**Kick-off: cordless pool cleaning robot**

Our customer sells pool equipment online and wants a robot that cleans pool floors on its own, without a cable, for owners of ordinary family pools. It goes out by parcel. Leaks, and batteries found flat in spring, cause most returns in this class. The price sits in the lower middle of the market, so cost matters at every step. Volume is 50,000 a year.

**What it must do**
- Clean floors of up to 60 m², with slopes to 8 degrees, in up to 3 m of chlorinated water and full sun. IP68.
- Turn back at walls by itself, and not keep to one track.
- Pick up leaves and sand, and hold back grains of 0.5 mm and larger.
- Run 1.4 hours on a charge, at 36 W and 11.1 V nominal.
- Charge in under 4 hours from the customer's existing 12.6 V, 2 A charger. Its keyed plug has a nose of 9.5 x 14 mm and takes two 2.4 mm pins, 7.2 mm apart.
- Start again after six months switched off.
- Come up from the bottom on a hook on a pool pole. Full of water, it may pull with 80 N.
- Be emptied by hand, without tools.

**Limits**
- Packed size within 360 x 360 x 190 mm, and no more than 4.5 kg dry.
- Battery under 100 Wh, so that it ships without special freight.
- No finger may reach a running pump through its outlet. The robot must stop when it leaves the water.

**Making it**
We are an injection moulder with a small press shop and hand assembly. Our moulding machines run one plastic per shot. Watertight joints must be leak-tested early in assembly, because rework on a finished robot costs too much.

**Design reasoning**

## What the pool asks of the machine

Three loads set the structure.
- **Depth:** 3 m of water presses on every dry space with 0.3 bar.
- **Lifting:** 80 N at the handle, or 40 N on each of its two pins. If the two latches carried all of it, each would take 40 N.
- **Slope:** I estimate 5.6 N of weight under water. On 8 degrees that pulls back with 5.6 x sin 8° = 0.8 N.

## Four choices that fix the layout

| Question | Chosen | Alternative | Why it loses |
|---|---|---|---|
| What drives it | The cleaning pump's own jet | Driven wheels | They need only 0.8 N x 22 mm = 18 N mm, but add geared motors and sealed shafts to a pump that already pushes hard enough |
| How it reverses | Two fixed pumps, one running at a time | One pump with a turning nozzle | Saves a motor, but needs a driven valve with a sealed shaft of its own |
| What stays dry | A round can in the middle | The whole upper hull | The seal would be about 1,010 mm long instead of 421 mm, and the pressure on the closure 2.4 kN instead of 0.42 kN |
| Where the dirt stops | A flat ring of mesh round the can, over 400 cm² | A cartridge 60 mm across and 60 mm high | 113 cm², about a quarter, so it clogs sooner |

Water enters through two floor slots, drops its dirt in the tray, rises through the mesh and reaches the pumps on the deck. It leaves through a flap at the front or rear. The idle pump's flap hangs shut as a check valve.

## Enough push from 36 W

The outlet is 26 x 20 mm less three guard bars, or (26 − 3 x 2) x 20 = 400 mm². The duct's walls aren't symmetrical, so the gaps differ. The widest lies beside an outer bar and is 13.3 − 6.9 − 0.8 = 5.6 mm at the deck, where the bars are thinnest. Two bars would leave gaps of about 8 mm, which a toddler's finger can pass.

With two bars and 440 mm² I would reckon on 42 L/min, a jet of 1.6 m/s. If the jet through three only keeps that speed, the flow is 0.0004 x 1.6 = 0.00064 m³/s, or 38 L/min. The thrust is then 1000 x 0.00064² / 0.0004 = 1.0 N, against 0.8 N on the slope.

The 42 mm impeller turns at 3,000 rpm, so its rim runs at 6.6 m/s. With swept-back blades I reckon on two thirds of that as whirl, and on 42 L/min at most: 0.7 kg/s x 0.021 m x 4.4 m/s = 0.065 N m. The motor gives 0.08 N m rated and 0.16 N m peak. It drives directly on its own ball bearings. The rated torque leaves 0.015 N m for the shaft seals' friction, which is to be tested.

Each slot measures 100 x 18 mm. Together they take in water at 0.18 m/s, while 0.5 mm sand sinks at roughly 0.07 m/s. The slots are staggered, so they sweep 160 mm. At an estimated 0.25 m/s, 60 m² takes 25 minutes per coverage.

## Not retracing its own track

Four free 44 mm wheels carry the robot. The front and rear wheels stand 0.8 mm clear of the floor, so the jet tips the robot onto the leading one, and that one alone steers. Each clicks by hand into one of five settings up to 15 degrees. With 134 mm to the side wheels, 15 degrees gives an arc of 134 / tan 15° = 0.5 m radius. Two different settings give each direction its own arc.

Two hanging vanes in the wings feel the robot's travel. When they drop, the controller changes pumps. Each carries a magnet, which a potted Hall sensor feels through the deck. A tilt sensor tells a slope from real travel.

## A dry can with two turning shafts

The can is 127 mm across at its base. Its 3.5 mm base sees 0.75 x 0.03 x (60/3.5)² = 6.6 MPa as a clamped disc. Even tripled at the charging pocket's corners, that is 20 MPa, half of what ABS yields at. A 3 mm aluminium plate backs the lid, carries the motors and spreads their heat.

The seals are:
- one 3 mm O-ring in a 2.3 mm groove, squeezed by 23 % under twelve screws
- two lip seals in a row on each shaft, with grease between them
- one silicone seal for three leads
- epoxy over the moulded-in charging pins.

A port in the lid serves the leak test. Its silicone plug also blows out if a cell vents.

Four steel plates on the can's floor weigh 0.59 kg, or 5.8 N. That is about the robot's whole estimated weight under water, so without them it would just about float.

## Getting it back from 3 m

The handle's grip is hollow and sealed, so it should float upright and offer the hook an opening 99 mm wide and about 50 mm high. For the parcel it folds into the top.

It turns on two 4 mm stainless pins. Each bends under 40 N x 2.5 mm / 6.3 mm³ = 16 MPa, while soft 316 yields at about 200 MPa. The handle stops 12 degrees past upright. There the soles of its legs, at most 7 mm long, act as a short lever, so a forward pull reaches the pins about tenfold. A thickened pad in the top panel and a screw close by are meant to take this. At 80 N it is some 400 N a pin, for which pad, screw and pin must be worked out before release.

## Pieces, materials and processes

| Pieces | Material | Process | What it asks of the shape |
|---|---|---|---|
| Shell, tray, top cover, panels, fascias, outlet flaps, handle, button | ABS, UV-stabilised where the sun reaches | Injection moulding | Draft; slides only where recesses face sideways |
| Can, lid, battery cradle, button cup, pump casing, vanes | ABS | Injection moulding | Even walls; can and lid filled from the centre |
| Forks, axles, latches, inlet flaps | Acetal | Injection moulding | Springs and pivots in one piece |
| Wheels; filter frame | PP | Injection moulding | The frame is moulded round the cut polyester mesh |
| Impellers | PP-GF30 | Injection moulding | Open blades, no undercut |
| Light bar | PC | Injection moulding | Flat |
| Scrapers | TPE | Injection moulding | Separate, with pull-through barbs, as we mould one plastic per shot |
| Cable seal, relief plug | Silicone | Pressed | Parting line off the sealing band |
| Ballast; motor plate | Galvanised steel; aluminium 5052 | Blanked | Flat, all holes in one stroke |
| Charging pins | Stainless 316 | Cold headed | One collar |
| Battery pad | Foam | Die cut | Flat |
| Boards | FR4 | Etched and soldered | Flat |

Motors, battery, O-ring, shaft seals, Hall sensors, magnets, connectors and screws are bought.

## Power and wiring

The charger fixes three lithium cells in series. Two strings of 3 Ah 18650 cells give 6 Ah and 66.6 Wh. At 36 W, stopping with 20 % left, that lasts 0.8 x 66.6 / 36 = 1.48 h. With cells of 2.5 Ah, a run of 1.4 h would leave 1 − 1.4 x 36 / 55.5 = 9 %. The pack itself can lose some 2 % a month, or 12 % in six.

When the robot is off, a switch cuts the whole board off the pack until the button or the charger closes it again. Left on the pack, the sleeping board would draw up to 0.1 mA, or 0.44 Ah in six months. The switch's own controller may draw 0.01 mA, or 0.04 Ah. The charging pins stay dead until the controller sees the right voltage.

No wire crosses a moving joint or goes to the tray. The button and both Hall sensors plug into waterproof connectors on the lid. Battery, motor and sensor sockets have different pitches, so those leads cannot be swapped between groups.

## Building and repairing

1. Fill the can with ballast, battery, cradle and board. Fit motors and seals to the lid, close it, test by air and plug the port. Then test the plugged can in a chamber that presses on it from outside with 0.3 bar, as the first test can't find a leak at the plug.
2. Fit button, lamps and Hall sensors to the shell, then hang the can beneath it.
3. From above, add impellers, pump casing, vanes, fascias with their flaps, and the top with its handle. The welded handle goes through the same chamber before it is fitted to the top.
4. Fit wheels, inlet flaps, scrapers and filter to the tray. Join the halves, then add latches and side panels.

The owner opens two latches and lifts out the filter. The can's screws go in from below, so battery and board come off while the pumps stay in place.

## Check against the brief

| Target | Verdict |
|---|---|
| 360 x 360 x 190 mm packed | Not shown: the bare robot is 324 x 321 x 170 mm, which leaves 18 mm at each end and 10 mm above and below for box and padding; these must still be designed and drop-tested |
| 4.5 kg | Met: 3.64 kg |
| 1.4 h at 36 W, 11.1 V | Met by calculation with new cells: 1.48 h. Once they have lost 6 % it is missed, so the customer must say for how many charges it has to hold; larger cells would take longer to charge |
| Under 100 Wh | Met: 6 Ah x 11.1 V = 66.6 Wh |
| Charge under 4 h | 6 Ah / 2 A = 3 h plus the taper; to be tested |
| Six months off | Met by calculation with new cells: a full run leaves 20 %, or 1.2 Ah, and six months leave 1.2 − 0.72 (pack) − 0.04 (switch) = 0.44 Ah of it, so the robot wakes and takes a charge before it cleans; the pack's own loss to be tested |
| Charger's plug | Nose and pins met: pocket 10 x 14.5 mm for 9.5 x 14 mm, pins 2.4 mm thick and 7.2 mm apart. The key's size must be asked of the customer, and the pocket's rib matched to it |
| Early leak test | Met for can and handle by the order of work: the closed can is tested through its port and again once plugged, and the welded handle by itself, all before they are built in. The potted button and the three lead connectors have no leak test yet, and need one before the pump casing goes on |
| Chlorinated water and sun | UV-stabilised plastics outside, stainless screws; to be tested |
| 3 m, IP68 | Can's base strong enough, at 20 MPa of about 40; lid and seals to be tested |
| 8 degree slope | 1.0 N against 0.8 N with three guard bars; thrust, weight under water and rolling drag to be tested |
| 60 m², turning at walls, changing track, picking up leaves and sand | To be tested |
| 0.5 mm grains | Mesh 0.18 mm, but the 0.4 mm gap between can and tray bypasses it, and is wider on one side if the can sits off centre. From 0.1 mm off, 0.5 mm grains pass: missed; to be tested with the gap closed |
| 80 N lift by pole | Pins strong enough for a straight lift; a forward pull to be worked out first, then tested with floating and the whole load path |
| Emptying without tools | Met: two latches open by hand, and the filter lifts out by its finger tabs |
| No finger in the pump outlet | Met by size only for fingers thicker than 5.6 mm. A toddler's test finger is just that thick (IEC 61032, probe 19), so the bars must shift towards the widest gap or its reach to the impeller be worked out; then to be checked with it |
| Stops out of water | Sensed by the pump's falling load; to be tested |
| Cost | Not costed; parts, moulds and assembly at 50,000 a year must be worked out before release |

Trade-offs I accept, except that the thrust and the button stay open:
- The thrust margin is thin. From 1.0 / sin 8° = 7.2 N of weight under water, only 0.16 kg more than I estimate, the jet no longer climbs the slope. The ballast must then shrink; each plate weighs 1.4 N.
- The charging pocket holds air, but from about 10.3 x (7/6 − 1) = 1.7 m down, water reaches the pins. They are stainless and dead.
- A blocked filter can suck on the button with an estimated 6.5 N, close to the switch's 7 N; to be tested with the gap round the can closed, as that gap now eases the suction. Unless this shows clearly less, the switch must be stiffer or the button smaller.
- Some 0.5 L of water stays in the tray until it is opened.

## Stray sand

A soft ring on the tray must close the gap round the can, at the cost of one more mould. The model that follows doesn't have it yet, and this holds up its release. Two things must be worked out first: how the ring stays in place while the tray is emptied, and how its lip follows a can up to 0.4 mm off centre without gripping it when the robot is opened.

design.py (build123d, millimetres) builds the pieces and their assembly, and ends with product, the parts list, where each made piece names the folder of its shop programs. Its other words: bodies: what moves as one, the first standing still; joins: how the copies of a body hold; joints: a tree, each at 0 in the pose drawn; after: joints that move first; holds_by: the pair that keeps a setting, or hand, or load; stops: copies that meet at the end of a range; rolls: how it runs on the floor; cables: drawn only; order: each copy with the way it comes from, and how far; show: about six seconds of the product at work; comes_out: pulls right out; along: threaded on before the wire is fixed; limbs: a latch, tab or flap that bends as part of its piece; yearly: how many are made in a year; spec: the ratings, loads, sizes and flows of such a product; drives: what moves each axis. Part 1 of 3:

FILE: design.py
"""Cordless, jet-driven pool floor cleaner with two brushless pumps. The button faces -y."""

from functools import cache
from itertools import accumulate
from math import asin, atan2, cos, degrees, dist, hypot, radians, sin, tan

from build123d import *


# Hull: an oval of two mouldings that meet at the seam
RADIUS = 162  # half the length
PLAN = [(0, -RADIUS), (82, -142), (140, -81), (157.5, 0), (140, 81), (82, 142), (0, RADIUS)]
FLOOR, SEAM, DECK = 13, 65, 121
WALL, COVER_WALL, FLANGE = 3.5, 3, 3
DOME = [(0, SEAM, 1, 0), (1, 101, 1, 0.45), (20, DECK, 0.6, 1), (70, DECK, 0, 1)]  # poles: how far inside the plan, height, and the share of a wall in each
BOWL = [(0, SEAM, 1, 0), (2.5, 45, 1, -0.35), (10, FLOOR, 0.55, -1), (36, FLOOR, 0, -1)]
REBATE, TONGUE, TONGUE_TOP = 1.45, 1.65, SEAM + 2.5
NOSE_PANEL = [(60, 109), (47, 86), (-47, 86), (-60, 109)]  # the shallow panel under the button, x and z
NOSE_SINK = (0, 1, 0.8)

# Side panels and latches
PANEL = [(157, 0, 70), (154.5, 33.5, 70), (148, 60.5, 71), (139, 82, 73.5), (129, 96.5, 77.5), (120.5, 106, 83), (114, 110.5, 89.5),
         (110, 110, 96.5), (108, 105, 103), (109, 97, 107), (113.5, 87.5, 108.5), (123.5, 70.5, 108.5), (134.5, 37.5, 108.5), (138.5, 0, 108.5)]  # half its outline
PANEL_DEPTH, PANEL_APEX, PANEL_LOW = 1.8, 85, 70.7  # its edges point to this height on the centre line, and a flat at its foot takes the gate
PANEL_TABS = [(side * y, z, x) for side in (1, -1) for y, z, x in ((52, 84, 138), (90, 91, 118))]  # y, z, floor of the notch
PANEL_CATCH, BARB, NOTCH_TOP = WALL - 0.25, 0.9, 106.5
LATCH_HALF, LATCH_LOW, LATCH_TOP, LATCH_WALL, LATCH_CURVE, LATCH_FACE = 32.5, 41, 85, 2.5, 215, 160.5
LATCH_X, LATCH_Z, LATCH_PIN, LATCH_NOSE, LATCH_OPEN = 149.2, 75.5, 3.6, 10.3, 67
LATCH_BAY, BAY_X, BAY_DEEP, BAY_STEP = 33, 146.5, 142.5, 71  # the flat behind a latch
CATCH_HALF, CATCH_X, LIP_X = 27, 152, 149.9  # the tray's lip lies outside the latch's pivot, so its weight shuts the latch
LEDGE_X, LEDGE_PLAY, HOOK_HALF, HOOK_BACK, HOOK_BARB, BARB_Y, HOOK_BEND = 147.4, 0.15, 11, 152.6, 0.85, (5.5, 9.5), 3.2

# Raised top
CROWN = [(-110, 165.5, 0, 700, 126.5, 16), (-60, 167, 3.5, 630, 128, 18), (-20, 168, 6.5, 570, 128, 20),
         (25, 168.5, 8.5, 500, 127.5, 21), (80, 166.5, 7.5, 295, 115, 21), (130, 162.5, 1, 150, 104, 17)]  # y, height, swell of the middle, crown radius, half width, shoulder radius
WING_LEAN, FASCIA_LEAN, COVER_ROUND, WING_GATE = 3, 3, 1.3, 127.7
ENDS = {-1: [(0, -100), (30, -92.5), (58, -68), (80, -47), (106, -34), (138, -26)], 1: [(0, 120), (31, 116), (62, 104), (90, 89), (114, 81), (138, 77)]}  # plan of the front and rear edges
FASCIA_OUT, FASCIA_IN, FASCIA_SINK = 0.6, 2.6, 1
FASCIA_TOP = {-1: 162.4, 1: 160}  # a flat for the gate, under the cover
LOUVRES = {-1: [(65, 125), (109, 124.5), (109, 146.5), (65, 154)], 1: [(64, 122), (98, 121), (98, 135), (64, 144)]}  # x, z
LOUVRE_PITCH, LOUVRE_SLOT = 6.4, 2.3
BAFFLE_IN, BAFFLE_WALL, BAFFLE_HALF, BAFFLE_TOP = 10, 2.5, {-1: 112, 1: 102}, {-1: 156, 1: 146.5}
CLIP_X, CLIP_Z, CLIP_THICK = 40, 138, 1.4  # two hooks of each fascia hang over its baffle
FLAP_HALF, FLAP_LOW, FLAP_TOP, NOTCH_HALF, NOTCH_DEEP, KNUCKLE_X = 30, 124, {-1: 156.5, 1: 153.5}, 9.7, 7.2, 19.5
FLAP_BAR, FLAP_BAR_IN, FLAP_OPEN = 2.8, {-1: 5.5, 1: 5.3}, 108
FLAP_Y, FLAP_Z = {end: ENDS[end][0][1] - end * FLAP_BAR_IN[end] for end in ENDS}, {end: FLAP_TOP[end] - FLAP_BAR for end in ENDS}
RECESS = [(0, -73.5), (29, -68), (51.5, -49), (64.5, -15), (67.5, 20), (66, 55), (59.5, 79), (44.5, 96), (22.5, 104.5), (0, 106.5)]
RECESS_Z, RECESS_WALL, RECESS_ROUND, TONGUE_ROOT, PANEL_FOOT = 150, 2.4, 0.8, 14.5, 0.7
TOP_SCREWS = [(side * x, y) for side in (-1, 1) for x, y in ((34, -30), (41, 35))]  # the rear ones stand beside the handle's pins, and take their pull
DECK_SPRUE, DECK_SPRUE_D = (12.8, 7.8), 6  # the shell is filled from here, between the scrolls
TOWERS, TOWER_TOP = [(side * x, y) for side in (1, -1) for x, y in ((87, -14), (75, 65))], 135

# Handle: outlines above its pivot
HANDLE_BACK, HANDLE_WALL, HANDLE_LEAN = 4, 2.5, 12  # it swings so far past upright
HANDLE_Y, HANDLE_Z = 24.5, RECESS_Z + HANDLE_BACK + 0.05
HANDLE_LEG, HANDLE_GRIP, HANDLE_CURVE = 13, 16, 236  # its front is arched like the cover that it folds into: how far before the pivot at the legs and at the grip, and the arch's radius
SWELL, HANDLE_HIGH = (12, 38, 62), 82  # the legs swell into the grip between these heights
BOW_OUT = [(0, 80.5), (24, 78.5), (44.5, 70), (58.5, 53.5), (64.5, 30), (65.5, 10), (65.5, -10)]
BOW_IN = [(0, 64), (20, 63), (36.5, 55.5), (45.5, 42), (49, 25), (49.5, 8), (49.5, -12)]
CAP_HALF, CAP_RIM, CAP_WALL, CAP_CORNER, CAP_SLOT, CAP_SLOT_Y = 45.5, 1.5, 2, 2, (16, 3), HANDLE_Y - 11
HANDLE_PIN, HANDLE_PIN_LONG, HANDLE_PRESS = 4, 22, 0.06  # ISO 8745 grooved pins
HANDLE_PIN_X = BOW_OUT[-1][0] - HANDLE_PIN_LONG  # a flat ram presses them flush with the legs
BEARING_X, BEARING_HALF, BEARING_ROUND, BEARING_TIE = (45, 48), 6.5, 1.9, 1.4  # a pad inside the top panel's wall bears on each pin, and a rib ties that wall to the screw's boss

# Button and light bar
BUTTON_Y, BUTTON_PLAN, BUTTON_PROUD = -136, (10.7, 9.2), 1.2
BUTTON_LOW, BUTTON_PLAY, SWITCH_TRAVEL, PLUNGER = 100.4, 0.5, 0.7, 3  # the switch closes at the end of its travel
BUTTON_STOPS, BUTTON_STOP_D, BUTTON_SPARE = [(-10.5, BUTTON_Y), (10.5, BUTTON_Y)], 4.2, 0.5  # so much is left over the posts when the switch has closed
BAR_Y, BAR_HALF, BAR_THICK = -119, 12.5, 3
CUP_HALF, CUP_Y, CUP_LOW, CUP_TOP, CUP_WALL = 16, (-143.5, -101.5), 84, 99, 2
CUP_SCREWS = [(-23, -128), (23, -128)]
PCB, KEY_PCB_Y, KEY_PCB_Z, KEY_LEAD = 1.6, (CUP_Y[0], -109), 93.8, (0, -112.8)
RESIN_TOP, KEY_ENTRY, JACKET_END, CORE_D = CUP_TOP - 0.4, (0, -105.3), 91, 0.9  # the cable's jacket ends deep in the resin, behind the board
KEY_PARTS = {**{f"{kind}{k}": (8 * (k - 2), BAR_Y - back) for kind, back in (("D", 0), ("R", 4)) for k in (1, 2, 3)},
             "R4": (-6, BUTTON_Y + 7), "C1": (-9, BUTTON_Y + 9), "R5": (12, BUTTON_Y + 8), "Q1": (6, BUTTON_Y + 7)}

# Tray
WHEEL_D, WHEEL_WIDE, WHEEL_HUB, WHEEL_HOLES = 44, 17, 21, 6
AXLE_D, AXLE_TIP, AXLE_HEAD, AXLE_SLOT, AXLE_BARB = 7, 6, 13, 2.2, 4.4
BASE, TRACK, STEER = 134, 122, 15  # half the wheelbase, half the track, degrees each way
SETTINGS = [k * STEER / 2 for k in range(-2, 3)]  # straight, or arcs of 1 m and 0.5 m radius to either side
# The guide wheels stand clear of the floor, so the jet tips the robot about its side wheels onto the leading one. That one alone steers: each way of travel has its own arc, and each pass a new track.
GUIDE_RISE = 0.8
CEILING, WELL_SIDE, WELL_DRAFT, WELL_ROUND, WELL_COVE = 48, 130, 7, 5, 1.75
WELL = [(0, -30), (17, -25.5), (29, -12), (32.5, 4), (36, 17), (42, 28), (50, 38)]
CHEEK_IN, CHEEK_OUT, CHEEK_WIDE, CHEEK_FLUTES, FORK_D, FORK_BASE = 10.8, 14.7, 25, (5.8, 9.2), 39, 2.4
STEM_D, STEM_TOP, STEM_PLAY, STOP_PEG, PEG_D = 9, 54, 0.3, 14, 3
DETENT, DETENT_D, DETENT_HIGH, DETENT_FLANK = 23.5, 2.7, 0.8, 55  # a cone, which clicks from dimple to dimple when the wheel is twisted by hand
TAB_HALF, TAB_ROOT, TAB_END, TAB_THICK, TAB_GRIP, TAB_BEND = 7, 7, 27, 1.6, 8, 3.5
SLOT_X, SLOT_Y, THROAT_WALL, THROAT_TOP = (-20, 80), (75, 93), 2.2, 32  # the rear slot; the front one is turned half round
DRAINS, DRAIN_WIDE, DRAIN_DEEP = 5, 16, 1  # notches in each throat's rim, under the shut flap: the water leaves as the robot is lifted, and the dirt stays below them
GROOVE_X, GROOVE_Y, GROOVE_TOP = (-32, 92), (67.5, 73.3), FLOOR + 5.5
SCRAPER_Y, SCRAPER_TABS, SCRAPER_PEGS, SCRAPER_LOW = sum(GROOVE_Y) / 2, (-13, 73), (2, 58), 3
INLET_Y, INLET_Z, INLET_PIN, INLET_OPEN, HEEL, HEEL_X = 96.3, 33.6, 3.4, 60, 7, 45
KEEPERS, KEEPER_TOP = [(SLOT_X[0] - 9, 90.6), (SLOT_X[1] + 9, 90.6)], 35.6
KEY_PEGS = [(-26, 149.5), (26, 149.5)]
FILTER_SEAT, FILTER_LOW, FILTER_Z, FILTER_TOP, MESH, SPOKES, SPOKE_RIB = 57, 59.5, 62.5, SEAM + 2.9, 0.3, 12, 4.5
FILTER_TAB, FILTER_TAB_HALF, FILTER_TAB_TOP, FILTER_GATE = 2, 11, 82, WALL + 0.6 - RADIUS

# Sealed housing, with the charging pocket in its base
CAN_R, CAN_DRAFT, CAN_TOP, FLANGE_R = 63.5, 1, 105, 79.5
SOCKET, SOCKET_SIZE, SOCKET_DEEP, SOCKET_PINS, SOCKET_PIN = Pos(45, 23) * Rot(0, 0, 34), (10, 14.5), 7, 7.2, 2.4
SOCKET_ROOF, PIN_WELL, PIN_WELL_TOP, PIN_TOP, CONTACT_GRIP, CONTACT_LONG = 24.3, 6.2, 30.5, 37, 6, 13  # a well of resin seals the pins, and the leads plug on above it
GATE_MARK = 5
LID_SPRUE = 4
RING_BORE, RING_CORD, RING_GROOVE = 131, 3, 2.3
LID_TOP, LID_CIRCLE, LID_SCREWS, LID_BOSS = CAN_TOP + FLANGE, 75, 12, 7.5
LID_HOLES = [Vector(LID_CIRCLE, 0).rotate(Axis.Z, k * 360 / LID_SCREWS) for k in range(LID_SCREWS)]
LID_KEY = Vector(LID_CIRCLE, 0).rotate(Axis.Z, 180 / LID_SCREWS)
MOUNTS = [(x, y) for x in (-57, 57) for y in (-66, 66)]
GLAND, GLAND_D, GLAND_LOW, GLAND_CIRCLE, CABLE_D, CABLE_BEND = (-33, -24), 16, 100, 4, 2.8, 8.5
RELIEF, RELIEF_D, RELIEF_LOW, RELIEF_HIGH, RELIEF_PORT = (33, 24), 12, 107, 4, 8  # port for the leak test; its plug blows out at about 1 bar if a cell vents
COUPLINGS = {"J5": 195, "J7": -15, "J6": 255}  # the way in which each outside lead's waterproof connector points
COUPLING_D, COUPLING_DEEP, COUPLING_Z, COUPLING_R, COLLAR_R, COLLAR_D = 7, 6.5, 113, (58, 79, 95), 71, 8.6  # radii of the socket's tail, its mouth and the plug's tail
BALLAST_D, BALLAST_THICK, BALLAST_PLATES, BALLAST_HOLE, BALLAST_NOTCH = 112, 2, 4, 8, (43, 11.5)
BALLAST_TOP = FLOOR + WALL + BALLAST_PLATES * BALLAST_THICK
POSTS = [(x, y) for x in (-26, 26) for y in (-37, 37)]
CELL_D, PACK_LONG, PACK_WINDOW, WINDOW_SIZE = 18.4, 68, (25.5, 22), (15, 10)  # 18650 cells; the window passes the pack's plug
PACK_TOP = BALLAST_TOP + 2 * CELL_D
CRADLE_ROOF, CRADLE_WALL, PACK_PLAY, PAD = PACK_TOP + 2, 2.2, 0.8, (40, 28, 3)
BOARD_R, BOARD_Z, BOARD_SCREWS = 56, 69, [(40, -16), (-40, 16), (10, 33), (-10, -33)]
BOARD_TOP = BOARD_Z + PCB
PLUGS = {"J1": (25.5, 9, "NV", 3), "J2": (46, 10, "XH", 2), "J3": (20, -4, "VH", 3), "J4": (-20, 4, "VH", 3),
         "J5": (-33, -17.5, "PH", 3), "J6": (-33, -30.5, "PH", 4), "J7": (-33, -24, "PH", 3)}  # the battery's plug has a pitch of its own, so it fits no motor socket
SERIES = {"NV": (5, 8.5, 9.4, 16.5, 1.7), "VH": (3.96, 8.5, 9.4, 16.5, 1.7), "XH": (2.5, 5.8, 7, 9.8, 1), "PH": (2, 4.5, 6, 8, 0.75)}  # JST: pitch, depth, header height, mated height, hole
PLUG_GRIP = 0.06

# Pumps: the front one; the rear one is turned half round
PUMP = (20, -33)
PUMP_SPAN, PUMP_ANGLE = hypot(*PUMP), degrees(atan2(PUMP[1], PUMP[0]))
MOTOR_D, MOTOR_LONG, MOTOR_PILOT, PILOT_HIGH, MOTOR_HOLES, MOTOR_TAPPED, SHAFT_D = 42, 24, 12, 4, 25, 6, 4
PLATE_D, PLATE_THICK, PLATE_SCREWS = 118, 3, (84, 60)
MOTOR_FACE = CAN_TOP - PLATE_THICK
PLATE_TURN = Rot(0, 0, PUMP_ANGLE)
PLATE_HOLES = [(x * PLATE_SCREWS[0] / 2, y * PLATE_SCREWS[1] / 2) for x in (-1, 1) for y in (-1, 1)]
MOTOR_SCREWS = [(x * PUMP_SPAN, y * MOTOR_HOLES / 2) for x in (-1, 1) for y in (-1, 1)]
SEAL_D, SEAL_HIGH, SEAL_Z, SEALS = 10, 4, 108, 2  # two seals in a row on each shaft, with grease between them
SEAL_TOP = SEAL_Z + SEALS * SEAL_HIGH + 0.3
EYE_D, IMPELLER_D, BLADES, BLADE_LOW, HUB_LOW, DISC_Z, DISC, SHAFT_FLAT = 32, 42, 6, DECK + 1.3, 126, 133, 2, 1.5
SHOULDER_Z, FLAT_RAMP, GUARD_BARS, GUARD_PITCH = DISC_Z + DISC - 0.1, 0.9, 3, 6.9
SCROLL, TONGUE_ANGLE, DUCT_HALF, CASING_WALL, CASING_TOP = (24, 35), 235, 13, 2.8, 144
CASING_SCREWS = [(side * x, side * y) for side in (1, -1) for x, y in ((49, -9), (-27, -60), (25, -74))]
CASING_SPRUE, CASING_SPRUE_D, CASING_SPRUE_TOP = (0, -81), 4.4, 157
VANE_X, VANE_Y, VANE_Z, VANE_HALF, VANE_LONG, VANE_PIN, VANE_SWING = 88, 24, 142.5, 12.8, 18.5, 3, 25
VANE_POST, VANE_POST_TOP, MAGNET_DROP = 15, 144, 14
HALL_SCREWS, HALL_Z = 21, 110.5

# Thread-forming screws of 2.9 and 3.5 mm
BOSS_D, PILOT, CLEAR, BIG_PILOT, EAR = 6.6, 2.4, 3.3, 2.75, 2.5

HALF_TURN = [Rot(0, 0, 0), Rot(0, 0, 180)]
WELLS = [Pos(0, BASE), Rot(0, 0, 180) * Pos(0, BASE), Rot(0, 0, -90) * Pos(0, WELL_SIDE), Rot(0, 0, 90) * Pos(0, WELL_SIDE)]
GUIDE_FORKS = [Pos(0, -BASE), Pos(0, BASE) * Rot(0, 0, 180)]
SIDE_FORKS = [turn * Pos(TRACK, 0) for turn in HALF_TURN]
PUMPS = [turn * Pos(*PUMP) for turn in HALF_TURN]
VANES = [(VANE_X, VANE_Y), (-VANE_X, VANE_Y)]
COUPLING_PLACES = {ref: Rot(0, 0, angle) * Pos(0, 0, COUPLING_Z) * Rot(0, 90, 0) for ref, angle in COUPLINGS.items()}
HANDLE_PLANE = Plane((0, HANDLE_Y, HANDLE_Z), x_dir=(1, 0, 0), z_dir=(0, -1, 0))
HANDLE_SIDE = Plane((0, HANDLE_Y, HANDLE_Z), x_dir=(0, 1, 0), z_dir=(1, 0, 0))
LOW = (Align.CENTER, Align.CENTER, Align.MIN)


def slope(angle):
    return tan(radians(angle))


def polar(radius, angle):
    return radius * cos(radians(angle)), radius * sin(radians(angle))


class Boss(BasePartObject):
    """A round boss or core pin, d across at z0, that narrows toward z1 by its draft."""

    def __init__(self, d, z0, z1, draft=0.6, mode=Mode.ADD):
        high, root = abs(z1 - z0), Plane((0, 0, z0), z_dir=(0, 0, z1 - z0))
        super().__init__(Solid.make_cone(d / 2, d / 2 - high * slope(draft), high, root) if draft else Solid.make_cylinder(d / 2, high, root), mode=mode)


class Rib(BasePartObject):
    """A rib or pocket that spans x and y at z0 and narrows toward z1 by its draft."""

    def __init__(self, x, y, z0, z1, draft=0.6, mode=Mode.ADD):
        wide, deep, high = max(x) - min(x), max(y) - min(y), abs(z1 - z0)
        lean, up = high * slope(draft), z1 > z0
        root = Plane((min(x), max(y) if up else min(y), z0), x_dir=(1, 0, 0), z_dir=(0, -1 if up else 1, 0))
        super().__init__(Solid.make_wedge(wide, high, deep, lean, lean, wide - lean, deep - lean, root), mode=mode)


def span(middle, half):
    return middle - half, middle + half


def grown(ends, more):
    return min(ends) - more, max(ends) + more


def hole_rim(body):
    """The edges round the hole in the largest face that has one."""
    return body.faces().filter_by(lambda face: face.inner_wires()).sort_by(SortBy.AREA)[-1].inner_wires()[0].edges()


def curve(half, inset, plane, whole=False):
    """A symmetric spline through half its points, moved inward by inset, as one edge or span by span. It closes if it ends on the centre line."""
    closed = half[-1][0] == 0
    points = [Vector(-x, y) for x, y in half[-1 - closed:0:-1]] + [Vector(p) for p in half]
    laps = points * (3 if closed else 1)  # of a closed curve, the middle lap is taken
    run = [0, *accumulate((b - a).length for a, b in zip(laps, laps[1:]))]
    line, inward = Edge.make_spline(laps, parameters=run), inset if half[0][1] < half[-1][1] else -inset
    normals = [Vector(0, 0, 1).cross(Vector(line.geom_adaptor().DN(t, 1))).normalized() for t in run[closed * len(points):]]
    moved = [plane.from_local_coords(p + normal * inward) for p, normal in zip(points, normals)] * (3 if closed else 1)
    line = Edge.make_spline(moved, parameters=run)
    knots = [(t, p, Vector(line.geom_adaptor().DN(t, 1))) for p, t in zip(moved, run)][closed * len(points):2 * len(points) + 1]
    if whole and closed:
        line = Edge.make_spline([p for _, p, _ in knots[:-1]], [knots[0][2], knots[-2][2]], True, run[:len(knots)], False)
    return [line] if whole else [Edge.make_bezier(p, p + u * (b - a) / 3, q - v * (b - a) / 3, q) for (a, p, u), (b, q, v) in zip(knots, knots[1:])]


def loop(one, other=None):
    """Closes one curve, or two that run side by side, with straight lines."""
    start, end = one[0] @ 0, one[-1] @ 1
    if other:
        return Wire([*one, Edge.make_line(end, other[-1] @ 1), *other[::-1], Edge.make_line(other[0] @ 0, start)])
    return Wire(one if start == end else [*one, Edge.make_line(end, start)])


def prism(half, levels, plane=Plane.XY, whole=False):
    """A drafted body on a symmetric outline; levels are (height, inset)."""
    return Solid.make_loft([loop(curve(half, inset, plane.offset(height), whole)) for height, inset in levels], ruled=True)


def oval(poles, wall):
    """The hull's profile, so far inside its skin, carried round the plan."""
    rings = [curve(PLAN, inset + wall * inward, Plane.XY.offset(z - wall * down)) for inset, z, inward, down in poles]
    nets = [[[edge @ 0, edge @ 0 + Vector(edge.geom_adaptor().DN(0, 1)) / 3, edge @ 1 - Vector(edge.geom_adaptor().DN(1, 1)) / 3, edge @ 1] for edge in spans] for spans in zip(*rings)]
    return Solid(Shell([*(Face.make_bezier_surface(net) for net in nets), Face(Wire(rings[0])), Face(Wire(rings[-1]))])).fix()


@cache
def dome(wall=0):
    return oval(DOME, wall)


@cache
def bowl(wall=0):
    return oval(BOWL, wall)


@cache
def crown(wall=0):
    """The raised top, so far inside its skin: a crown that swells in the middle, two shoulders and two leaning sides."""
    sections = []
    for y, top, swell, radius, half, shoulder in CROWN:
        turn, middle = degrees(asin((half - shoulder - 1.3) / (radius - shoulder))), Vector(0, top - swell - radius)
        arch = [middle + Vector(polar(radius - wall, 90 - turn * k / 6)) + Vector(0, swell * cos(radians(15 * k)) ** 3) for k in range(-6, 7)]
        centre = middle + Vector(polar(radius - shoulder, 90 - turn))
        a, b, c = (centre + Vector(polar(shoulder - wall, angle)) for angle in (90 - turn, (90 - turn + WING_LEAN) / 2, WING_LEAN))
        low = 95 - wall
        foot = Vector(c.X + (c.Y - low) * slope(WING_LEAN), low)
        right, left = ([(side * p.X, y, p.Y) for p in (a, b, c, foot)] for side in (1, -1))
        ends = [Vector(1, 0, side * slope(turn)).normalized() * (radius - wall) * radians(turn) / 6 for side in (1, -1)]
        sections.append(Wire([Edge.make_spline([(p.X, y, p.Y) for p in arch], ends, parameters=list(range(13)), scale=False), Edge.make_three_point_arc(*right[:3]), Edge.make_line(*right[2:]),
                              Edge.make_line(right[3], left[3]), Edge.make_line(left[3], left[2]), Edge.make_three_point_arc(*left[2::-1])]))
    return Solid.make_loft(sections)


def fence(*edges):
    """The leaning body between two plan curves of the raised top, each given as (end, inset)."""
    return Solid.make_loft([loop(*(curve(ENDS[end], inset + (z - DECK) * slope(FASCIA_LEAN), Plane.XY.offset(z)) for end, inset in edges)) for z in (102, 172)], ruled=True)


def rim(inset):
    """The hull's plan at the seam, with the flats behind the latches."""
    with BuildSketch() as plan:
        add(Face(loop(curve(PLAN, inset, Plane.XY))))
        with Locations(*[(side * (BAY_X - inset + 15), 0) for side in (1, -1)]):
            Rectangle(30, 2 * (LATCH_BAY + inset), mode=Mode.SUBTRACT)
    return plan.sketch


def rim_body(inset, z0, z1, draft=0):
    """That plan from z0 to z1, narrowing by the draft."""
    lean = abs(z1 - z0) * slope(draft)
    with BuildPart() as body:
        if draft:
            add(prism(PLAN, [(z0, inset), (z1, inset + lean)]))
            with Locations(HALF_TURN):
                Rib((BAY_X - inset, RADIUS + 10), span(0, LATCH_BAY + inset), z0, z1, -draft, Mode.SUBTRACT)
        else:
            extrude(Pos(0, 0, z0) * rim(inset), z1 - z0, dir=(0, 0, 1))
    return body.part


def panel_zone(inset=0, reach=180):
    """The cone through a side panel's outline, which gives its edges their draft."""
    return Solid.make_loft([loop(curve([(y * out / x, PANEL_APEX + (z - PANEL_APEX) * out / x) for x, y, z in PANEL], inset * out / 130, Plane.YZ.offset(out))) for out in (80, reach)], ruled=True)


def panel_pockets(wall=0):
    """The bays and notches under both side panels, or with wall what they take from the room inside."""
    with BuildPart() as pockets:
        with Locations(HALF_TURN):
            if wall:
                Rib((BAY_X - wall, 175), span(0, LATCH_BAY + wall), SEAM - 1, SEAM + 4, -0.6)
                Rib((BAY_DEEP - wall, 175), span(0, LATCH_BAY + wall), BAY_STEP - wall, DECK, -0.6)
                Rib((BAY_X + 1 - wall, 175), span(0, LATCH_HALF + 3 + wall), LATCH_Z - 2 - wall, DECK, -0.6)
                for y, z, x in PANEL_TABS:
                    Rib((x - wall + 0.4, 175), span(y, 4.5 + wall), z - 4.5 - wall, DECK, -0.6)
            else:
                with Locations(Plane.YZ):
                    Rib(span(0, LATCH_BAY), (SEAM - 2, BAY_STEP + 2), BAY_X, 170, -0.6)
                    Rib(span(0, LATCH_BAY - 0.1), (BAY_STEP, NOTCH_TOP), BAY_DEEP, 170, -0.6)
                    Rib(span(0, LATCH_HALF + 4.1), span(LATCH_Z, LATCH_PIN / 2 + 0.1), LATCH_X - LATCH_PIN / 2 - 0.2, 170, -0.6)
                    for y, z, x in PANEL_TABS:
                        Rib(span(y, 4.5), (z - 4.5, NOTCH_TOP), x, 170, -0.6)
    return pockets.part


@cache
def make_upper_shell():
    with BuildPart() as room:
        add(dome(WALL))
        add(panel_pockets(WALL), mode=Mode.SUBTRACT)
    with BuildPart() as under:  # bosses and ribs that hang from the dome
        with Locations(*MOUNTS):
            Boss(BOSS_D + 0.3, DECK, LID_TOP)
        with Locations(*CASING_SCREWS):
            Boss(BOSS_D, DECK, DECK - 8.5)
        with Locations(*VANES), GridLocations(0, HALL_SCREWS, 1, 2):
            Boss(BOSS_D, DECK, HALL_Z)
        with Locations(*CUP_SCREWS):
            Boss(BOSS_D + 0.3, DECK, CUP_TOP)
        with BuildSketch(Plane.XY.offset(BUTTON_LOW + 1.6 + BUTTON_PLAY)), Locations((0, BUTTON_Y)):
            Ellipse(*(r + 2 for r in BUTTON_PLAN))
        with BuildSketch(Plane.XY.offset(DECK)), Locations((0, BUTTON_Y)):
            Ellipse(*(r + 2.5 for r in BUTTON_PLAN))
        loft(ruled=True)
        with PolarLocations(0, 2, 60), PolarLocations(0, 2, 0, 120):
            Rib((RADIUS - 8, RADIUS), span(0, 0.8), FILTER_TOP, 100, -0.6)  # holds the filter down
        add(dome(2.2), mode=Mode.INTERSECT)
    with BuildPart() as over:  # what stands on the deck, under the top cover
        with Locations(*TOWERS):
            Boss(13.6, DECK - 2, TOWER_TOP + 3, 1)
            Boss(BOSS_D + 0.2, TOWER_TOP, TOWER_TOP + 3, -15, Mode.SUBTRACT)  # centres a boss of the cover
        with Locations(DECK_SPRUE):
            Boss(DECK_SPRUE_D, DECK - 2, VANE_POST_TOP, 1.5)  # the stump of its sprue
        with Locations(*VANES):
            with GridLocations(2 * VANE_POST, 0, 2, 1):
                Rib(span(0, 1.4), span(0, 5), DECK - 2, VANE_POST_TOP)
                Rib(span(0, 3), span(0, VANE_PIN / 2 + 0.2), VANE_Z - VANE_PIN / 2 - 0.1, VANE_POST_TOP + 1, -0.6, Mode.SUBTRACT)
            Rib(span(0, VANE_POST), span(0, 1), DECK - 2, VANE_Z - VANE_LONG - 0.8)  # sill under the vane
            stop = VANE_LONG * sin(radians(VANE_SWING)) + cos(radians(VANE_SWING))
            with GridLocations(18, 2 * stop + 6, 2, 2):
                Rib(span(0, 1), span(0, 3.1), DECK - 2, DECK + 8)
    with BuildPart() as nose:
        with BuildSketch(Plane.XZ.offset(110)):
            Polygon(*NOSE_PANEL[::-1], align=None)
            fillet([v for v in vertices() if v.Y < 100], 7)
        extrude(amount=60)
        add(dome().translate(NOSE_SINK), mode=Mode.SUBTRACT)
    with BuildPart() as shell:
        add(dome())
        add([(turn * panel_zone()) - dome(PANEL_DEPTH) for turn in HALF_TURN], mode=Mode.SUBTRACT)
        add(panel_pockets(), mode=Mode.SUBTRACT)
        add(nose.part, mode=Mode.SUBTRACT)
        add([(fence((end, FASCIA_OUT - 0.2), (end, FASCIA_IN + 0.2)) & crown(COVER_WALL - 0.1)) - dome(FASCIA_SINK + 0.15) for end in ENDS], mode=Mode.SUBTRACT)
        add(room.part, mode=Mode.SUBTRACT)
        add([under.part, over.part])
        add(rim_body(REBATE, SEAM, FILTER_TOP), mode=Mode.SUBTRACT)
        with Locations(*TOWERS):
            Boss(9, DECK - 5, TOWER_TOP - EAR, 1, Mode.SUBTRACT)
            Boss(CLEAR, TOWER_TOP - 4, TOWER_TOP, 0, Mode.SUBTRACT)
        with Locations(PUMPS):
            Boss(EYE_D, DECK - WALL, DECK, 2, Mode.SUBTRACT)
        with Locations(*CASING_SCREWS):
            Boss(PILOT, DECK, DECK - 8.5, mode=Mode.SUBTRACT)
        with Locations(*MOUNTS):
            Boss(PILOT, LID_TOP, DECK - 2.3, mode=Mode.SUBTRACT)
        with Locations(*VANES), GridLocations(0, HALL_SCREWS, 1, 2):
            Boss(PILOT, HALL_Z, DECK - 2.4, mode=Mode.SUBTRACT)
        with Locations(*CUP_SCREWS):
            Boss(PILOT, CUP_TOP, CUP_TOP + 12.5, mode=Mode.SUBTRACT)
        with Locations(*[turn * Plane.YZ.location * Pos(y, z, x) for turn in HALF_TURN for y, z, x in PANEL_TABS]):
            Rib(span(0, 3.05), (-0.7, 1.6), -4, 1, -0.6, Mode.SUBTRACT)
        add(button_body(-0.25, BUTTON_LOW, DECK), mode=Mode.SUBTRACT)
        Rib(span(0, BAR_HALF + 0.1), span(BAR_Y, BAR_THICK / 2 + 0.1), DECK - 8, DECK, 0, Mode.SUBTRACT)
    return shell.part


@cache
def make_side_panel():
    with BuildPart() as tabs:  # snap through the floors of the shell's notches
        for y, z, x in PANEL_TABS:
            with Locations(Plane.YZ):
                Rib(span(y, 3), span(z, 0.75), x + 15, x - PANEL_CATCH - 2.8)
            with BuildSketch(Plane.XZ.offset(-y)), Locations((x - PANEL_CATCH, z)):
                Polygon((0, 0), (-2.8, 0), (-2.8, -0.5), (-0.5, -0.6 - BARB), (0, -0.6 - BARB), align=None)
            extrude(amount=2.7, both=True)
        with Locations(Plane.YZ), GridLocations(2 * LATCH_BAY + 3.4, 0, 2, 1):
            Rib(span(0, 1.4), span(LATCH_Z, 1.4), LATCH_FACE, LATCH_X + LATCH_PIN / 2 + 0.1)  # shuts a trunnion into its notch
        add(dome(0.7), mode=Mode.INTERSECT)
    with BuildPart() as panel:
        add(panel_zone(0.2))
        add(dome(), mode=Mode.INTERSECT)
        add(dome(PANEL_DEPTH - 0.1), mode=Mode.SUBTRACT)
        split(bisect_by=Plane.XY.offset(PANEL_LOW))
        for x, side, top, corner in ((BAY_X + 2, 0.7, 0.9, 3), (LATCH_FACE - 3, 0.4, -0.3, 5)):  # hugs the latch's round corners, and widens inward for its swing
            with BuildSketch(Plane.YZ.offset(x)), Locations((0, LATCH_TOP + top)):
                RectangleRounded(2 * (LATCH_HALF + side), LATCH_TOP - LATCH_LOW, corner, align=(Align.CENTER, Align.MAX))
        loft(ruled=True, mode=Mode.SUBTRACT)
        add(tabs.part)
    return panel.part


def latch_skin(wall):
    """The latch's face in section, so far inside it, from its lower edge to its curled top."""
    nose = [Vector(LATCH_X, 0, LATCH_Z) + Vector(x, 0, z) for x, z in (polar(LATCH_NOSE - wall, angle) for angle in (6, 32, 58))]
    return [Edge.make_spline([(LATCH_FACE + 0.2 - wall, 0, LATCH_LOW - 2), (LATCH_FACE - wall, 0, SEAM - 5), nose[0]], tangents=[(-slope(1), 0, 1), (-slope(6), 0, 1)]), Edge.make_three_point_arc(*nose)]


def round_latch(face, half=15):
    centre = Axis((LATCH_FACE - LATCH_CURVE, 0, 0), (0, 0, 1))
    return Solid.revolve(face.rotate(centre, -half), 2 * half, centre)


def latch_body(wall):
    """All that lies behind the latch's face by more than wall."""
    skin = latch_skin(wall)
    low, top = skin[0] @ 0, skin[1] @ 1
    back = [top, (130, 0, top.Z), (130, 0, low.Z), low]
    return round_latch(Face(Wire([*skin, *(Edge.make_line(a, b) for a, b in zip(back, back[1:]))])))


@cache
def make_latch():
    outer, inner = latch_skin(0), latch_skin(LATCH_WALL)
    heel, top, low = BAY_X + 0.2, CEILING - LEDGE_PLAY, CEILING - LEDGE_PLAY - LATCH_WALL  # the cheeks' heels stop a free latch against the shell
    with BuildPart() as ledge:  # carries the tray; its bevel rides down the tray's catch as the top is lowered
        with BuildSketch(Plane.XZ):
            Polygon((LEDGE_X, top - 0.9), (LEDGE_X + 1.6, low), (LATCH_FACE, low - 0.12), (LATCH_FACE, top + 0.08), (LEDGE_X + 0.85, top - 0.04), align=None)
        extrude(amount=LATCH_HALF - 1.5, both=True)
        add(latch_body(1), mode=Mode.INTERSECT)
        with BuildPart(mode=Mode.PRIVATE) as gap:  # frees the middle of the ledge as a sprung hook
            Rib((HOOK_BACK, LATCH_FACE), span(0, HOOK_HALF), low - 1, top + 1)
            Rib((LEDGE_X - 1, LATCH_FACE), (BARB_Y[1], HOOK_HALF), low - 1, top + 1, 0)
            add(latch_body(LATCH_WALL), mode=Mode.INTERSECT)
        add(gap.part, mode=Mode.SUBTRACT)
        with BuildSketch(Plane.XZ.offset(-BARB_Y[0])), Locations((LIP_X, top)):  # its barb, behind the tray's lip
            Polygon((LEDGE_X - LIP_X, -0.9), (0.1, -0.9), (0.1, -0.05), (-0.75, HOOK_BARB), (-1.05, HOOK_BARB), align=None)
        extrude(amount=BARB_Y[0] - BARB_Y[1])
    with BuildPart() as cheeks:
        with BuildSketch(Plane.XZ):
            Polygon((heel, LATCH_Z + 1.5), (heel, CEILING), (LEDGE_X + 1.2, low - 0.3), (LATCH_FACE, low - 0.5), (LATCH_FACE, LATCH_Z + 8), (LATCH_X + 2.5, LATCH_Z + 8), align=None)
        extrude(amount=LATCH_HALF + 1, both=True)
        add(latch_body(1), mode=Mode.INTERSECT)
        with Locations(Plane.YZ):
            Rib(span(0, LATCH_HALF - 2.2), (LATCH_LOW, 90), 145, 165, 0.6, Mode.SUBTRACT)
    with BuildPart() as latch:
        add(round_latch(Face(Wire([*outer, Edge.make_line(outer[1] @ 1, inner[1] @ 1), *inner, Edge.make_line(inner[0] @ 0, outer[0] @ 0)]))))
        add(cheeks.part)
        fillet([e for e in edges() if e.length > 5 and e.is_interior and LATCH_HALF - 3 < abs((e @ 0.5).Y) < LATCH_HALF], LATCH_WALL / 2)  # the cheeks' roots
        add(ledge.part)
        for x, half in ((140, LATCH_HALF - 0.25), (165, LATCH_HALF + 0.05)):
            with BuildSketch(Plane.YZ.offset(x)), Locations((0, (LATCH_LOW + LATCH_TOP) / 2)):
                RectangleRounded(2 * half, LATCH_TOP - LATCH_LOW, 4.5)
        loft(ruled=True, mode=Mode.INTERSECT)
        add(round_latch(Face(Wire.make_polygon([(LATCH_FACE + x, 0, SEAM + 1 + z) for x, z in ((0.5, -0.6), (0.5, 0.6), (-0.8, 0.3), (-0.8, -0.3))]))), mode=Mode.SUBTRACT)
        with Locations(*[Pos(LATCH_X, 0, LATCH_Z) * Rot(turn, 0, 0) for turn in (90, -90)]):
            Boss(LATCH_PIN, LATCH_HALF - 1.5, LATCH_HALF + 3.8, 0)
    return latch.part


def recess(inset, z0, z1):
    """The hollow for the top panel and the handle, so far inside its wall, and rounded at its floor."""
    with BuildPart() as hollow:
        add(prism(RECESS, [(z0, inset), (z1, inset - (z1 - z0) * slope(0.6))]))
        fillet(edges().group_by(Axis.Z)[0], RECESS_WALL / 2 - inset)
    return hollow.part


@cache
def make_top_cover():
    with BuildPart() as bulkhead:  # makes the water that the louvres take in pass the vanes, and keeps these in their posts
        Rib(span(0, 135), span(VANE_Y, 1), 160, DECK - 9, 0.5)
        add([dome(-0.7), scroll(1, CASING_WALL + 0.7, DECK - 4, CASING_TOP + 0.5)], mode=Mode.SUBTRACT)
        with Locations(*VANES):
            Rib(span(0, VANE_POST + 3), span(0, 3), DECK - 9, VANE_POST_TOP + 0.6, mode=Mode.SUBTRACT)
    with BuildPart() as room:
        add(crown(COVER_WALL))
        add(recess(-RECESS_WALL, RECESS_Z - COVER_WALL, 170), mode=Mode.SUBTRACT)
        fillet(hole_rim(room), RECESS_WALL / 2)
    with BuildPart() as under:
        with Locations(*TOWERS):
            Boss(BOSS_D, TOWER_TOP, 165, -0.6)
            Boss(PILOT, TOWER_TOP, 165, mode=Mode.SUBTRACT)
        add(bulkhead.part)
        add(crown(COVER_WALL / 2), mode=Mode.INTERSECT)
        add(recess(-RECESS_WALL / 2, RECESS_Z - COVER_WALL / 2, 172), mode=Mode.SUBTRACT)
    with BuildPart() as cover:
        add(crown())
        add(fence((-1, 0), (1, 0)), mode=Mode.INTERSECT)
        lengthwise = [face for face in faces() if face.bounding_box().size.Y > 100 and face.center().Z > 105]
        fillet([e for face in lengthwise for e in face.edges() if abs((e @ 1 - e @ 0).Y) < 60], COVER_ROUND)  # the front and rear lips
        add(recess(0, RECESS_Z, 172), mode=Mode.SUBTRACT)
        fillet(hole_rim(cover), RECESS_ROUND)
        add(room.part, mode=Mode.SUBTRACT)
        add(dome(-0.15), mode=Mode.SUBTRACT)
        add(under.part)
        Rib(span(0, WING_GATE), span(0, RADIUS), 100, 172, 0, Mode.INTERSECT)  # a small flat at the foot of each wing, for the gate
        with Locations((0, HANDLE_Y)), GridLocations(2 * (HANDLE_PIN_X + 2.6), 0, 2, 1):
            Rib(span(0, 2.6), span(0, HANDLE_PIN / 2 - 0.1), RECESS_Z, HANDLE_Z - HANDLE_PIN / 2 - 0.1)  # seat of a handle pin
        with Locations(*TOP_SCREWS):
            Boss(CLEAR, RECESS_Z - COVER_WALL, RECESS_Z, 0, Mode.SUBTRACT)
    return cover.part


def top_panel_plan(inset, z0, z1, draft=0.6):
    """The recess in front of the handle, and the tongue that the folded handle lies round."""
    lean = (z1 - z0) * slope(draft)
    with BuildPart() as plan:
        add(prism(RECESS, [(z0, inset + 0.15), (z1, inset + 0.15 + lean)]))
        Rib((-80, 80), (-90, TONGUE_ROOT - inset), z0, z1, draft, Mode.INTERSECT)
        add(prism(BOW_IN, [(z0, inset + 0.6), (z1, inset + 0.6 + lean)], Plane((0, HANDLE_Y - 1, 0))))
    return plan.part


def pin_notches(more):
    """Where the tongue straddles the handle's pins, and so much more."""
    with BuildPart() as notches, Locations((0, HANDLE_Y)), GridLocations(2 * (HANDLE_PIN_X + 3.5), 0, 2, 1):
        Rib(span(0, 4.2), span(0, HANDLE_PIN / 2 + 0.4 + more), RECESS_Z, HANDLE_Z + HANDLE_PIN / 2 + 0.1 + more, 3.5)
        fillet(edges().filter_by(Axis.X).group_by(Axis.Z)[-1], BEARING_ROUND + more)
    return notches.part


@cache
def make_top_panel():
    with BuildPart() as room:
        add(top_panel_plan(2.2, RECESS_Z - 1, 170))
        add(crown(2.6), mode=Mode.INTERSECT)
        fillet(faces().sort_by(Axis.Z)[-1].edges(), 1.1)
        with Locations(*TOP_SCREWS):
            Boss(BOSS_D, RECESS_Z, 170, -0.6, Mode.SUBTRACT)
        screw_x, screw_y = TOP_SCREWS[-1]
        for side in (1, -1):
            Rib([side * x for x in BEARING_X], span(HANDLE_Y, BEARING_HALF), RECESS_Z, 170, -0.6, Mode.SUBTRACT)
            Rib((side * screw_x, side * BEARING_X[1]), span(screw_y, BEARING_TIE / 2), RECESS_Z, 170, -0.6, Mode.SUBTRACT)
    with BuildPart() as panel:
        add(top_panel_plan(0, RECESS_Z, 171))
        add(crown(), mode=Mode.INTERSECT)
        fillet(faces().sort_by(Axis.Z)[-1].edges(), RECESS_ROUND)
        chamfer(edges().group_by(Axis.Z)[0], PANEL_FOOT)  # clears the round at the recess's floor
        add(room.part, mode=Mode.SUBTRACT)
        with Locations(*TOP_SCREWS):
            Boss(PILOT, RECESS_Z, RECESS_Z + 11, mode=Mode.SUBTRACT)
        add(pin_notches(0), mode=Mode.SUBTRACT)
    return panel.part


def handle_front(wall=0):
    """All that lies behind the handle's front by more than wall: the legs swell smoothly into the grip."""
    low, back = -2 * HANDLE_BACK, 2 * HANDLE_BACK
    poles = [(wall - HANDLE_LEG, z) for z in (low, *SWELL[:2], SWELL[1])] + [(wall - HANDLE_GRIP, z) for z in (SWELL[1], *SWELL[1:])] + [(wall - HANDLE_GRIP - 0.3, HANDLE_HIGH)]
    with BuildSketch(HANDLE_SIDE) as side:
        with BuildLine():
            Bezier(*poles)
            Polyline(poles[-1], (back, HANDLE_HIGH), (back, low), poles[0])
        make_face()
    centre = Axis((0, HANDLE_Y - HANDLE_GRIP + HANDLE_CURVE, 0), (0, 0, 1))
    return Solid.revolve(side.sketch.face().rotate(centre, -20), 40, centre)


def bow(half, inset, way):
    """One outline of the handle, drafted both ways from the plane of its pins."""
    return prism(half, [(-6, inset + way * 6 * slope(0.7)), (0, inset), (18, inset + way * 18 * slope(0.7))], HANDLE_PLANE, True)


@cache
def handle_skin():
    with BuildPart() as skin:
        with BuildSketch(HANDLE_SIDE):  # it turns on its round heels until its soles meet the floor of the recess
            with BuildLine():
                heel = CenterArc((0, 0), HANDLE_BACK, 0, -90 - HANDLE_LEAN)
                sole = PolarLine(heel @ 1, 20, 180 - HANDLE_LEAN)
                Polyline(sole @ 1, ((sole @ 1).X, HANDLE_HIGH), (HANDLE_BACK, HANDLE_HIGH), heel @ 0)
            make_face()
        extrude(amount=70, both=True)
        add(handle_front(), mode=Mode.INTERSECT)
        add(bow(BOW_OUT, 0, 1), mode=Mode.INTERSECT)
        add(bow(BOW_IN, 0, -1), mode=Mode.SUBTRACT)
        fillet([e for e in edges() if e.length > 60 and abs((e @ 0.5).Y - HANDLE_Y) > 1], 1)
    return skin.part

def grip_plan(half, inset):
    """The grip from above, so far inside its front and its back."""
    with BuildSketch(Plane.XY.offset(HANDLE_Z + HANDLE_HIGH)) as plan:
        with Locations((0, HANDLE_Y - HANDLE_GRIP + HANDLE_CURVE)):
            Circle(HANDLE_CURVE - inset)
        with Locations((0, HANDLE_Y + HANDLE_BACK - inset)):
            Rectangle(2 * half, 30, align=(Align.CENTER, Align.MAX), mode=Mode.INTERSECT)
    return plan.sketch


def cap_zone(play):
    with BuildPart() as zone:
        extrude(grip_plan(CAP_HALF + play, CAP_RIM - play), -20)
        fillet(edges().filter_by(Axis.Z), CAP_CORNER + play)
        add(prism(BOW_OUT, [(-6, CAP_WALL), (18, CAP_WALL)], HANDLE_PLANE, True), mode=Mode.SUBTRACT)
    return zone.part


@cache
def make_handle():
    with BuildPart() as air:  # the sealed room that floats the handle
        extrude(grip_plan(CAP_HALF - 2, HANDLE_WALL - 0.2), -40, taper=0.6)
        add(prism(BOW_IN, [(-6, -HANDLE_WALL), (18, -HANDLE_WALL)], HANDLE_PLANE, True), mode=Mode.SUBTRACT)
        fillet(edges() - faces().sort_by(Axis.Z)[-1].edges(), 1.1)
    with BuildPart() as legs:  # cored from the back
        add(prism(BOW_OUT, [(-6, 2.3), (14, 2.3 + 20 * slope(1))], HANDLE_PLANE, True))
        add(prism(BOW_IN, [(-7, -2.3), (15, -2.3 - 22 * slope(1))], HANDLE_PLANE, True), mode=Mode.SUBTRACT)
        add(handle_front(HANDLE_WALL), mode=Mode.INTERSECT)
        with Locations(HANDLE_PLANE):
            Rib(span(0, CAP_HALF + 0.6), (0, 90), -8, 16, -1, Mode.SUBTRACT)
            Rib((-70, 70), (-15, 3.8), -8, 16, -1, Mode.SUBTRACT)
        fillet(faces().filter_by(GeomType.REVOLUTION).edges(), 1.1)
    with BuildPart() as handle:
        add(handle_skin())
        add([cap_zone(0.1), air.part, legs.part], mode=Mode.SUBTRACT)
        Rib(span(0, 1.5), span(HANDLE_Y + HANDLE_BACK - CAP_RIM, 0.5), HANDLE_Z + BOW_OUT[0][1] - CAP_WALL + 0.1, HANDLE_Z + HANDLE_HIGH, -0.6, Mode.SUBTRACT)  # takes the vestige of the cap's gate
        with Locations(Pos(0, HANDLE_Y, HANDLE_Z) * Rot(0, 90, 0)):
            Boss(HANDLE_PIN - HANDLE_PRESS, -70, 70, 0, Mode.SUBTRACT)
            for side in (1, -1):
                Boss(HANDLE_PIN + 0.9, side * (BOW_OUT[-1][0] + 0.3), side * (BOW_OUT[-1][0] - 0.8), 30, Mode.SUBTRACT)
    return handle.part


@cache
def make_handle_cap():
    with BuildPart() as cap:
        add(handle_skin())
        add(cap_zone(0), mode=Mode.INTERSECT)
        with BuildSketch(Plane.XY.offset(HANDLE_Z + BOW_OUT[0][1] - 1)), Locations((0, CAP_SLOT_Y)):
            SlotOverall(*CAP_SLOT)
        extrude(amount=2, mode=Mode.SUBTRACT)
    return cap.part


def flap_outline(end, side, low, top, notch_side, notch_low):
    """A flap from the front, with these gaps round it."""
    with BuildSketch(Plane.XZ) as outline:
        with Locations((0, FLAP_LOW - low)):
            Rectangle(2 * (FLAP_HALF + side), FLAP_TOP[end] + top - FLAP_LOW + low, align=(Align.CENTER, Align.MIN))
        fillet(vertices().group_by(Axis.Y)[-1], 4 + side)
        fillet(vertices().group_by(Axis.Y)[0], 1.5 + side)
        with Locations((0, FLAP_TOP[end] - NOTCH_DEEP + notch_low)):
            Rectangle(2 * (NOTCH_HALF - notch_side), 20, align=(Align.CENTER, Align.MIN), mode=Mode.SUBTRACT)
    return outline.sketch


def clip_notch(end, more):
    """Where a fascia's hooks straddle the baffle, and so much more; it widens downward."""
    sides = [(CLIP_Z - 60, 2.4 + more), (CLIP_Z + more, more)]
    return Solid.make_loft([loop(*(curve(ENDS[end], inset, Plane.XY.offset(z)) for inset in (BAFFLE_IN + 0.3 - wider, BAFFLE_IN + BAFFLE_WALL + wider))) for z, wider in sides], ruled=True)


def fascia(end):
    with BuildSketch(Plane.XZ) as slots:
        with Locations(*[(LOUVRES[end][0][0] + k * LOUVRE_PITCH, LOUVRES[end][0][1] + 2) for k in range(-3, 7)]):
            Rectangle(90, LOUVRE_SLOT, rotation=45)
        Polygon(*LOUVRES[end], align=None, mode=Mode.INTERSECT)
        mirror(about=Plane.YZ)
    with BuildPart() as hooks:  # keep it upright until the cover is on
        nose = abs(ENDS[end][1][1])
        with Locations(Plane((0, 0, CLIP_Z), x_dir=(1, 0, 0), z_dir=(0, end, 0))), GridLocations(2 * CLIP_X, 0, 2, 1):
            Rib(span(0, CLIP_THICK / 2 + 0.15), span(0, 5), nose, nose - 32, 0.5)
        add(fence((end, FASCIA_IN - 1), (end, BAFFLE_IN + BAFFLE_WALL + 2.2)), mode=Mode.INTERSECT)
        add(clip_notch(end, 0), mode=Mode.SUBTRACT)
    with BuildPart() as wall:
        add(fence((end, FASCIA_OUT), (end, FASCIA_IN)))
        add(crown(COVER_WALL + 0.3), mode=Mode.INTERSECT)
        add(dome(FASCIA_SINK), mode=Mode.SUBTRACT)
        split(bisect_by=Plane.XY.offset(FASCIA_TOP[end]), keep=Keep.BOTTOM)
        extrude([face for face in slots.sketch.faces() if face.area > 3], 140, dir=(0, end, 0), mode=Mode.SUBTRACT)
        extrude(flap_outline(end, 0.4, 1, 1.4, 0.4, 1.6), 140, dir=(0, end, 0), mode=Mode.SUBTRACT)
        with Locations(Plane((0, FLAP_Y[end], FLAP_Z[end]), x_dir=(1, 0, 0), z_dir=(0, end, 0))):  # jaws round the flap's bar
            Rib(span(0, NOTCH_HALF - 0.6), span(0, FLAP_BAR / 2 + 1.5), 2.1, -FLAP_BAR / 2 - 0.1)
            Rib(span(0, NOTCH_HALF + 0.2), span(0, FLAP_BAR / 2 + 0.15), -2, FLAP_BAR / 2 + 0.1, mode=Mode.SUBTRACT)
        add(hooks.part)
    return wall.part


@cache
def make_front_fascia():
    return fascia(-1)


@cache
def make_rear_fascia():
    return fascia(1)


def outlet_flap(end):
    with BuildPart() as knuckles:  # in the gap above the flap
        with GridLocations(2 * KNUCKLE_X, 0, 2, 1):
            Rib(span(0, 1), (0, end * 140), FLAP_TOP[end] - 1, FLAP_TOP[end] + 0.8, 0)
        add(fence((end, FASCIA_OUT + 0.6), (end, FASCIA_IN)), mode=Mode.INTERSECT)
    with BuildPart() as flap:
        extrude(flap_outline(end, 0, 0, 0, 0, 0), 140, dir=(0, end, 0))
        add(fence((end, FASCIA_OUT - 0.3), (end, FASCIA_IN + 0.1)), mode=Mode.INTERSECT)
        add(knuckles.part)
        with Locations(Plane((0, FLAP_Y[end], FLAP_Z[end]), x_dir=(1, 0, 0), z_dir=(0, end, 0))):
            with GridLocations(2 * NOTCH_HALF + 2.6, 0, 2, 1):
                Rib(span(0, 1.2), span(0, 2.1), 1.4, -1.9)
            Cylinder(FLAP_BAR / 2, 2 * NOTCH_HALF + 2, rotation=(0, 90, 0))
    return flap.part


@cache
def make_front_flap():
    return outlet_flap(-1)


@cache
def make_rear_flap():
    return outlet_flap(1)


def button_body(inset, z0, z1):
    with BuildPart() as body:
        for z in (z0, z1):
            with BuildSketch(Plane.XY.offset(z)), Locations((0, BUTTON_Y)):
                Ellipse(*(r - inset - (z - BUTTON_LOW) * slope(1.5) for r in BUTTON_PLAN))
        loft(ruled=True)
    return body.part


def button_crown(wall):
    """The dome's profile at the nose, so far inside its skin, turned about the centre line."""
    poles = [(RADIUS - inset - wall * inward, z - wall * down) for inset, z, inward, down in DOME]
    with BuildPart() as body:
        with BuildSketch(Plane.XZ):
            with BuildLine():
                Bezier(*poles)
                Polyline(poles[-1], (0, poles[-1][1]), (0, SEAM), poles[0])
            make_face()
        revolve(axis=Axis.Z)
    return body.part


@cache
def make_button():
    with BuildPart() as room:
        add(button_body(1.6, BUTTON_LOW - 1, DECK))
        add(button_crown(2 - BUTTON_PROUD), mode=Mode.INTERSECT)
        Rib((-12, 12), span(BUTTON_Y, 0.8), BUTTON_LOW - 2, DECK, -0.6, Mode.SUBTRACT)  # presses the switch
        fillet([e for e in edges() if (e @ 0.5).Z > BUTTON_LOW], 0.8)
    with BuildPart() as button:
        add(button_body(0, BUTTON_LOW, DECK))
        add(button_crown(-BUTTON_PROUD), mode=Mode.INTERSECT)
        fillet(edges().sort_by(Axis.Z)[-1], 0.8)
        Rib(span(0, BUTTON_PLAN[0] + 2), span(BUTTON_Y, 3), BUTTON_LOW, BUTTON_LOW + 1.6)  # lugs under the guide
        add(room.part, mode=Mode.SUBTRACT)
    return button.part


@cache
def make_light_bar():
    with BuildPart() as guide:  # stands on the button cup
        Rib(span(0, CUP_HALF + CUP_WALL), span(BAR_Y, BAR_THICK / 2), CUP_TOP, DECK, 0)
        add(dome(WALL + 0.1), mode=Mode.INTERSECT)
    with BuildPart() as bar:
        Rib(span(0, BAR_HALF), span(BAR_Y, BAR_THICK / 2), CUP_TOP, DECK, 0)
        add(dome(-0.1), mode=Mode.INTERSECT)
        add(guide.part)
    return bar.part


def button_stops():
    """Two posts of the cup, which locate the board and catch a button that is forced on after its switch has closed."""
    with BuildPart() as posts, Locations(*BUTTON_STOPS):
        Boss(BUTTON_STOP_D, CUP_LOW + 1, BUTTON_LOW - SWITCH_TRAVEL - BUTTON_SPARE)
    return posts.part


def cup_room(z1):
    with BuildPart() as room:
        low = CUP_LOW + CUP_WALL
        with BuildSketch(Plane.XY.offset(low)), Locations((0, sum(CUP_Y) / 2)):
            RectangleRounded(2 * CUP_HALF, CUP_Y[1] - CUP_Y[0], 3)
        extrude(amount=z1 - low, taper=-1)
        fillet(edges().group_by(Axis.Z)[0], CUP_WALL / 2)
        with Locations((0, BUTTON_Y), (-11, BAR_Y + 5), (11, BAR_Y + 5)):
            Boss(3.7, low, KEY_PCB_Z, mode=Mode.SUBTRACT)  # posts under the board
    return room.part


@cache
def make_button_cup():
    with BuildPart() as cup:
        with BuildSketch(Plane.XY.offset(CUP_LOW)), Locations((0, sum(CUP_Y) / 2)):
            RectangleRounded(2 * (CUP_HALF + CUP_WALL), CUP_Y[1] - CUP_Y[0] + 2 * CUP_WALL, 3 + CUP_WALL)
        extrude(amount=CUP_TOP - CUP_LOW, taper=-1)
        fillet(edges().group_by(Axis.Z)[0], 1.5 * CUP_WALL)
        with BuildSketch(Plane.XY.offset(CUP_TOP - EAR)):
            with Locations((0, CUP_SCREWS[0][1])):
                SlotCenterToCenter(dist(*CUP_SCREWS), 9)
            with Locations(*CUP_SCREWS):
                Circle(CLEAR / 2, mode=Mode.SUBTRACT)
        extrude(amount=EAR)
        add(cup_room(CUP_TOP), mode=Mode.SUBTRACT)
        add(button_stops())
    return cup.part


@cache
def make_button_board():
    with BuildPart() as board:
        with BuildSketch():
            with Locations((0, sum(KEY_PCB_Y) / 2)):
                RectangleRounded(2 * CUP_HALF - 0.5, KEY_PCB_Y[1] - KEY_PCB_Y[0] - 0.5, 3)
            with Locations(*BUTTON_STOPS):
                Circle(BUTTON_STOP_D / 2, mode=Mode.SUBTRACT)
        extrude(amount=PCB)
    return board.part


def key_core(pin):
    """The way of one core, from the end of the jacket round to its hole in the button board."""
    start, end = Vector(KEY_ENTRY[0] + pin * 0.6, KEY_ENTRY[1], JACKET_END), Vector(KEY_LEAD[0] + pin * 2, KEY_LEAD[1], JACKET_END)
    return start, (start + end) / 2 - Vector(0, 0, (end - start).length / 2), end
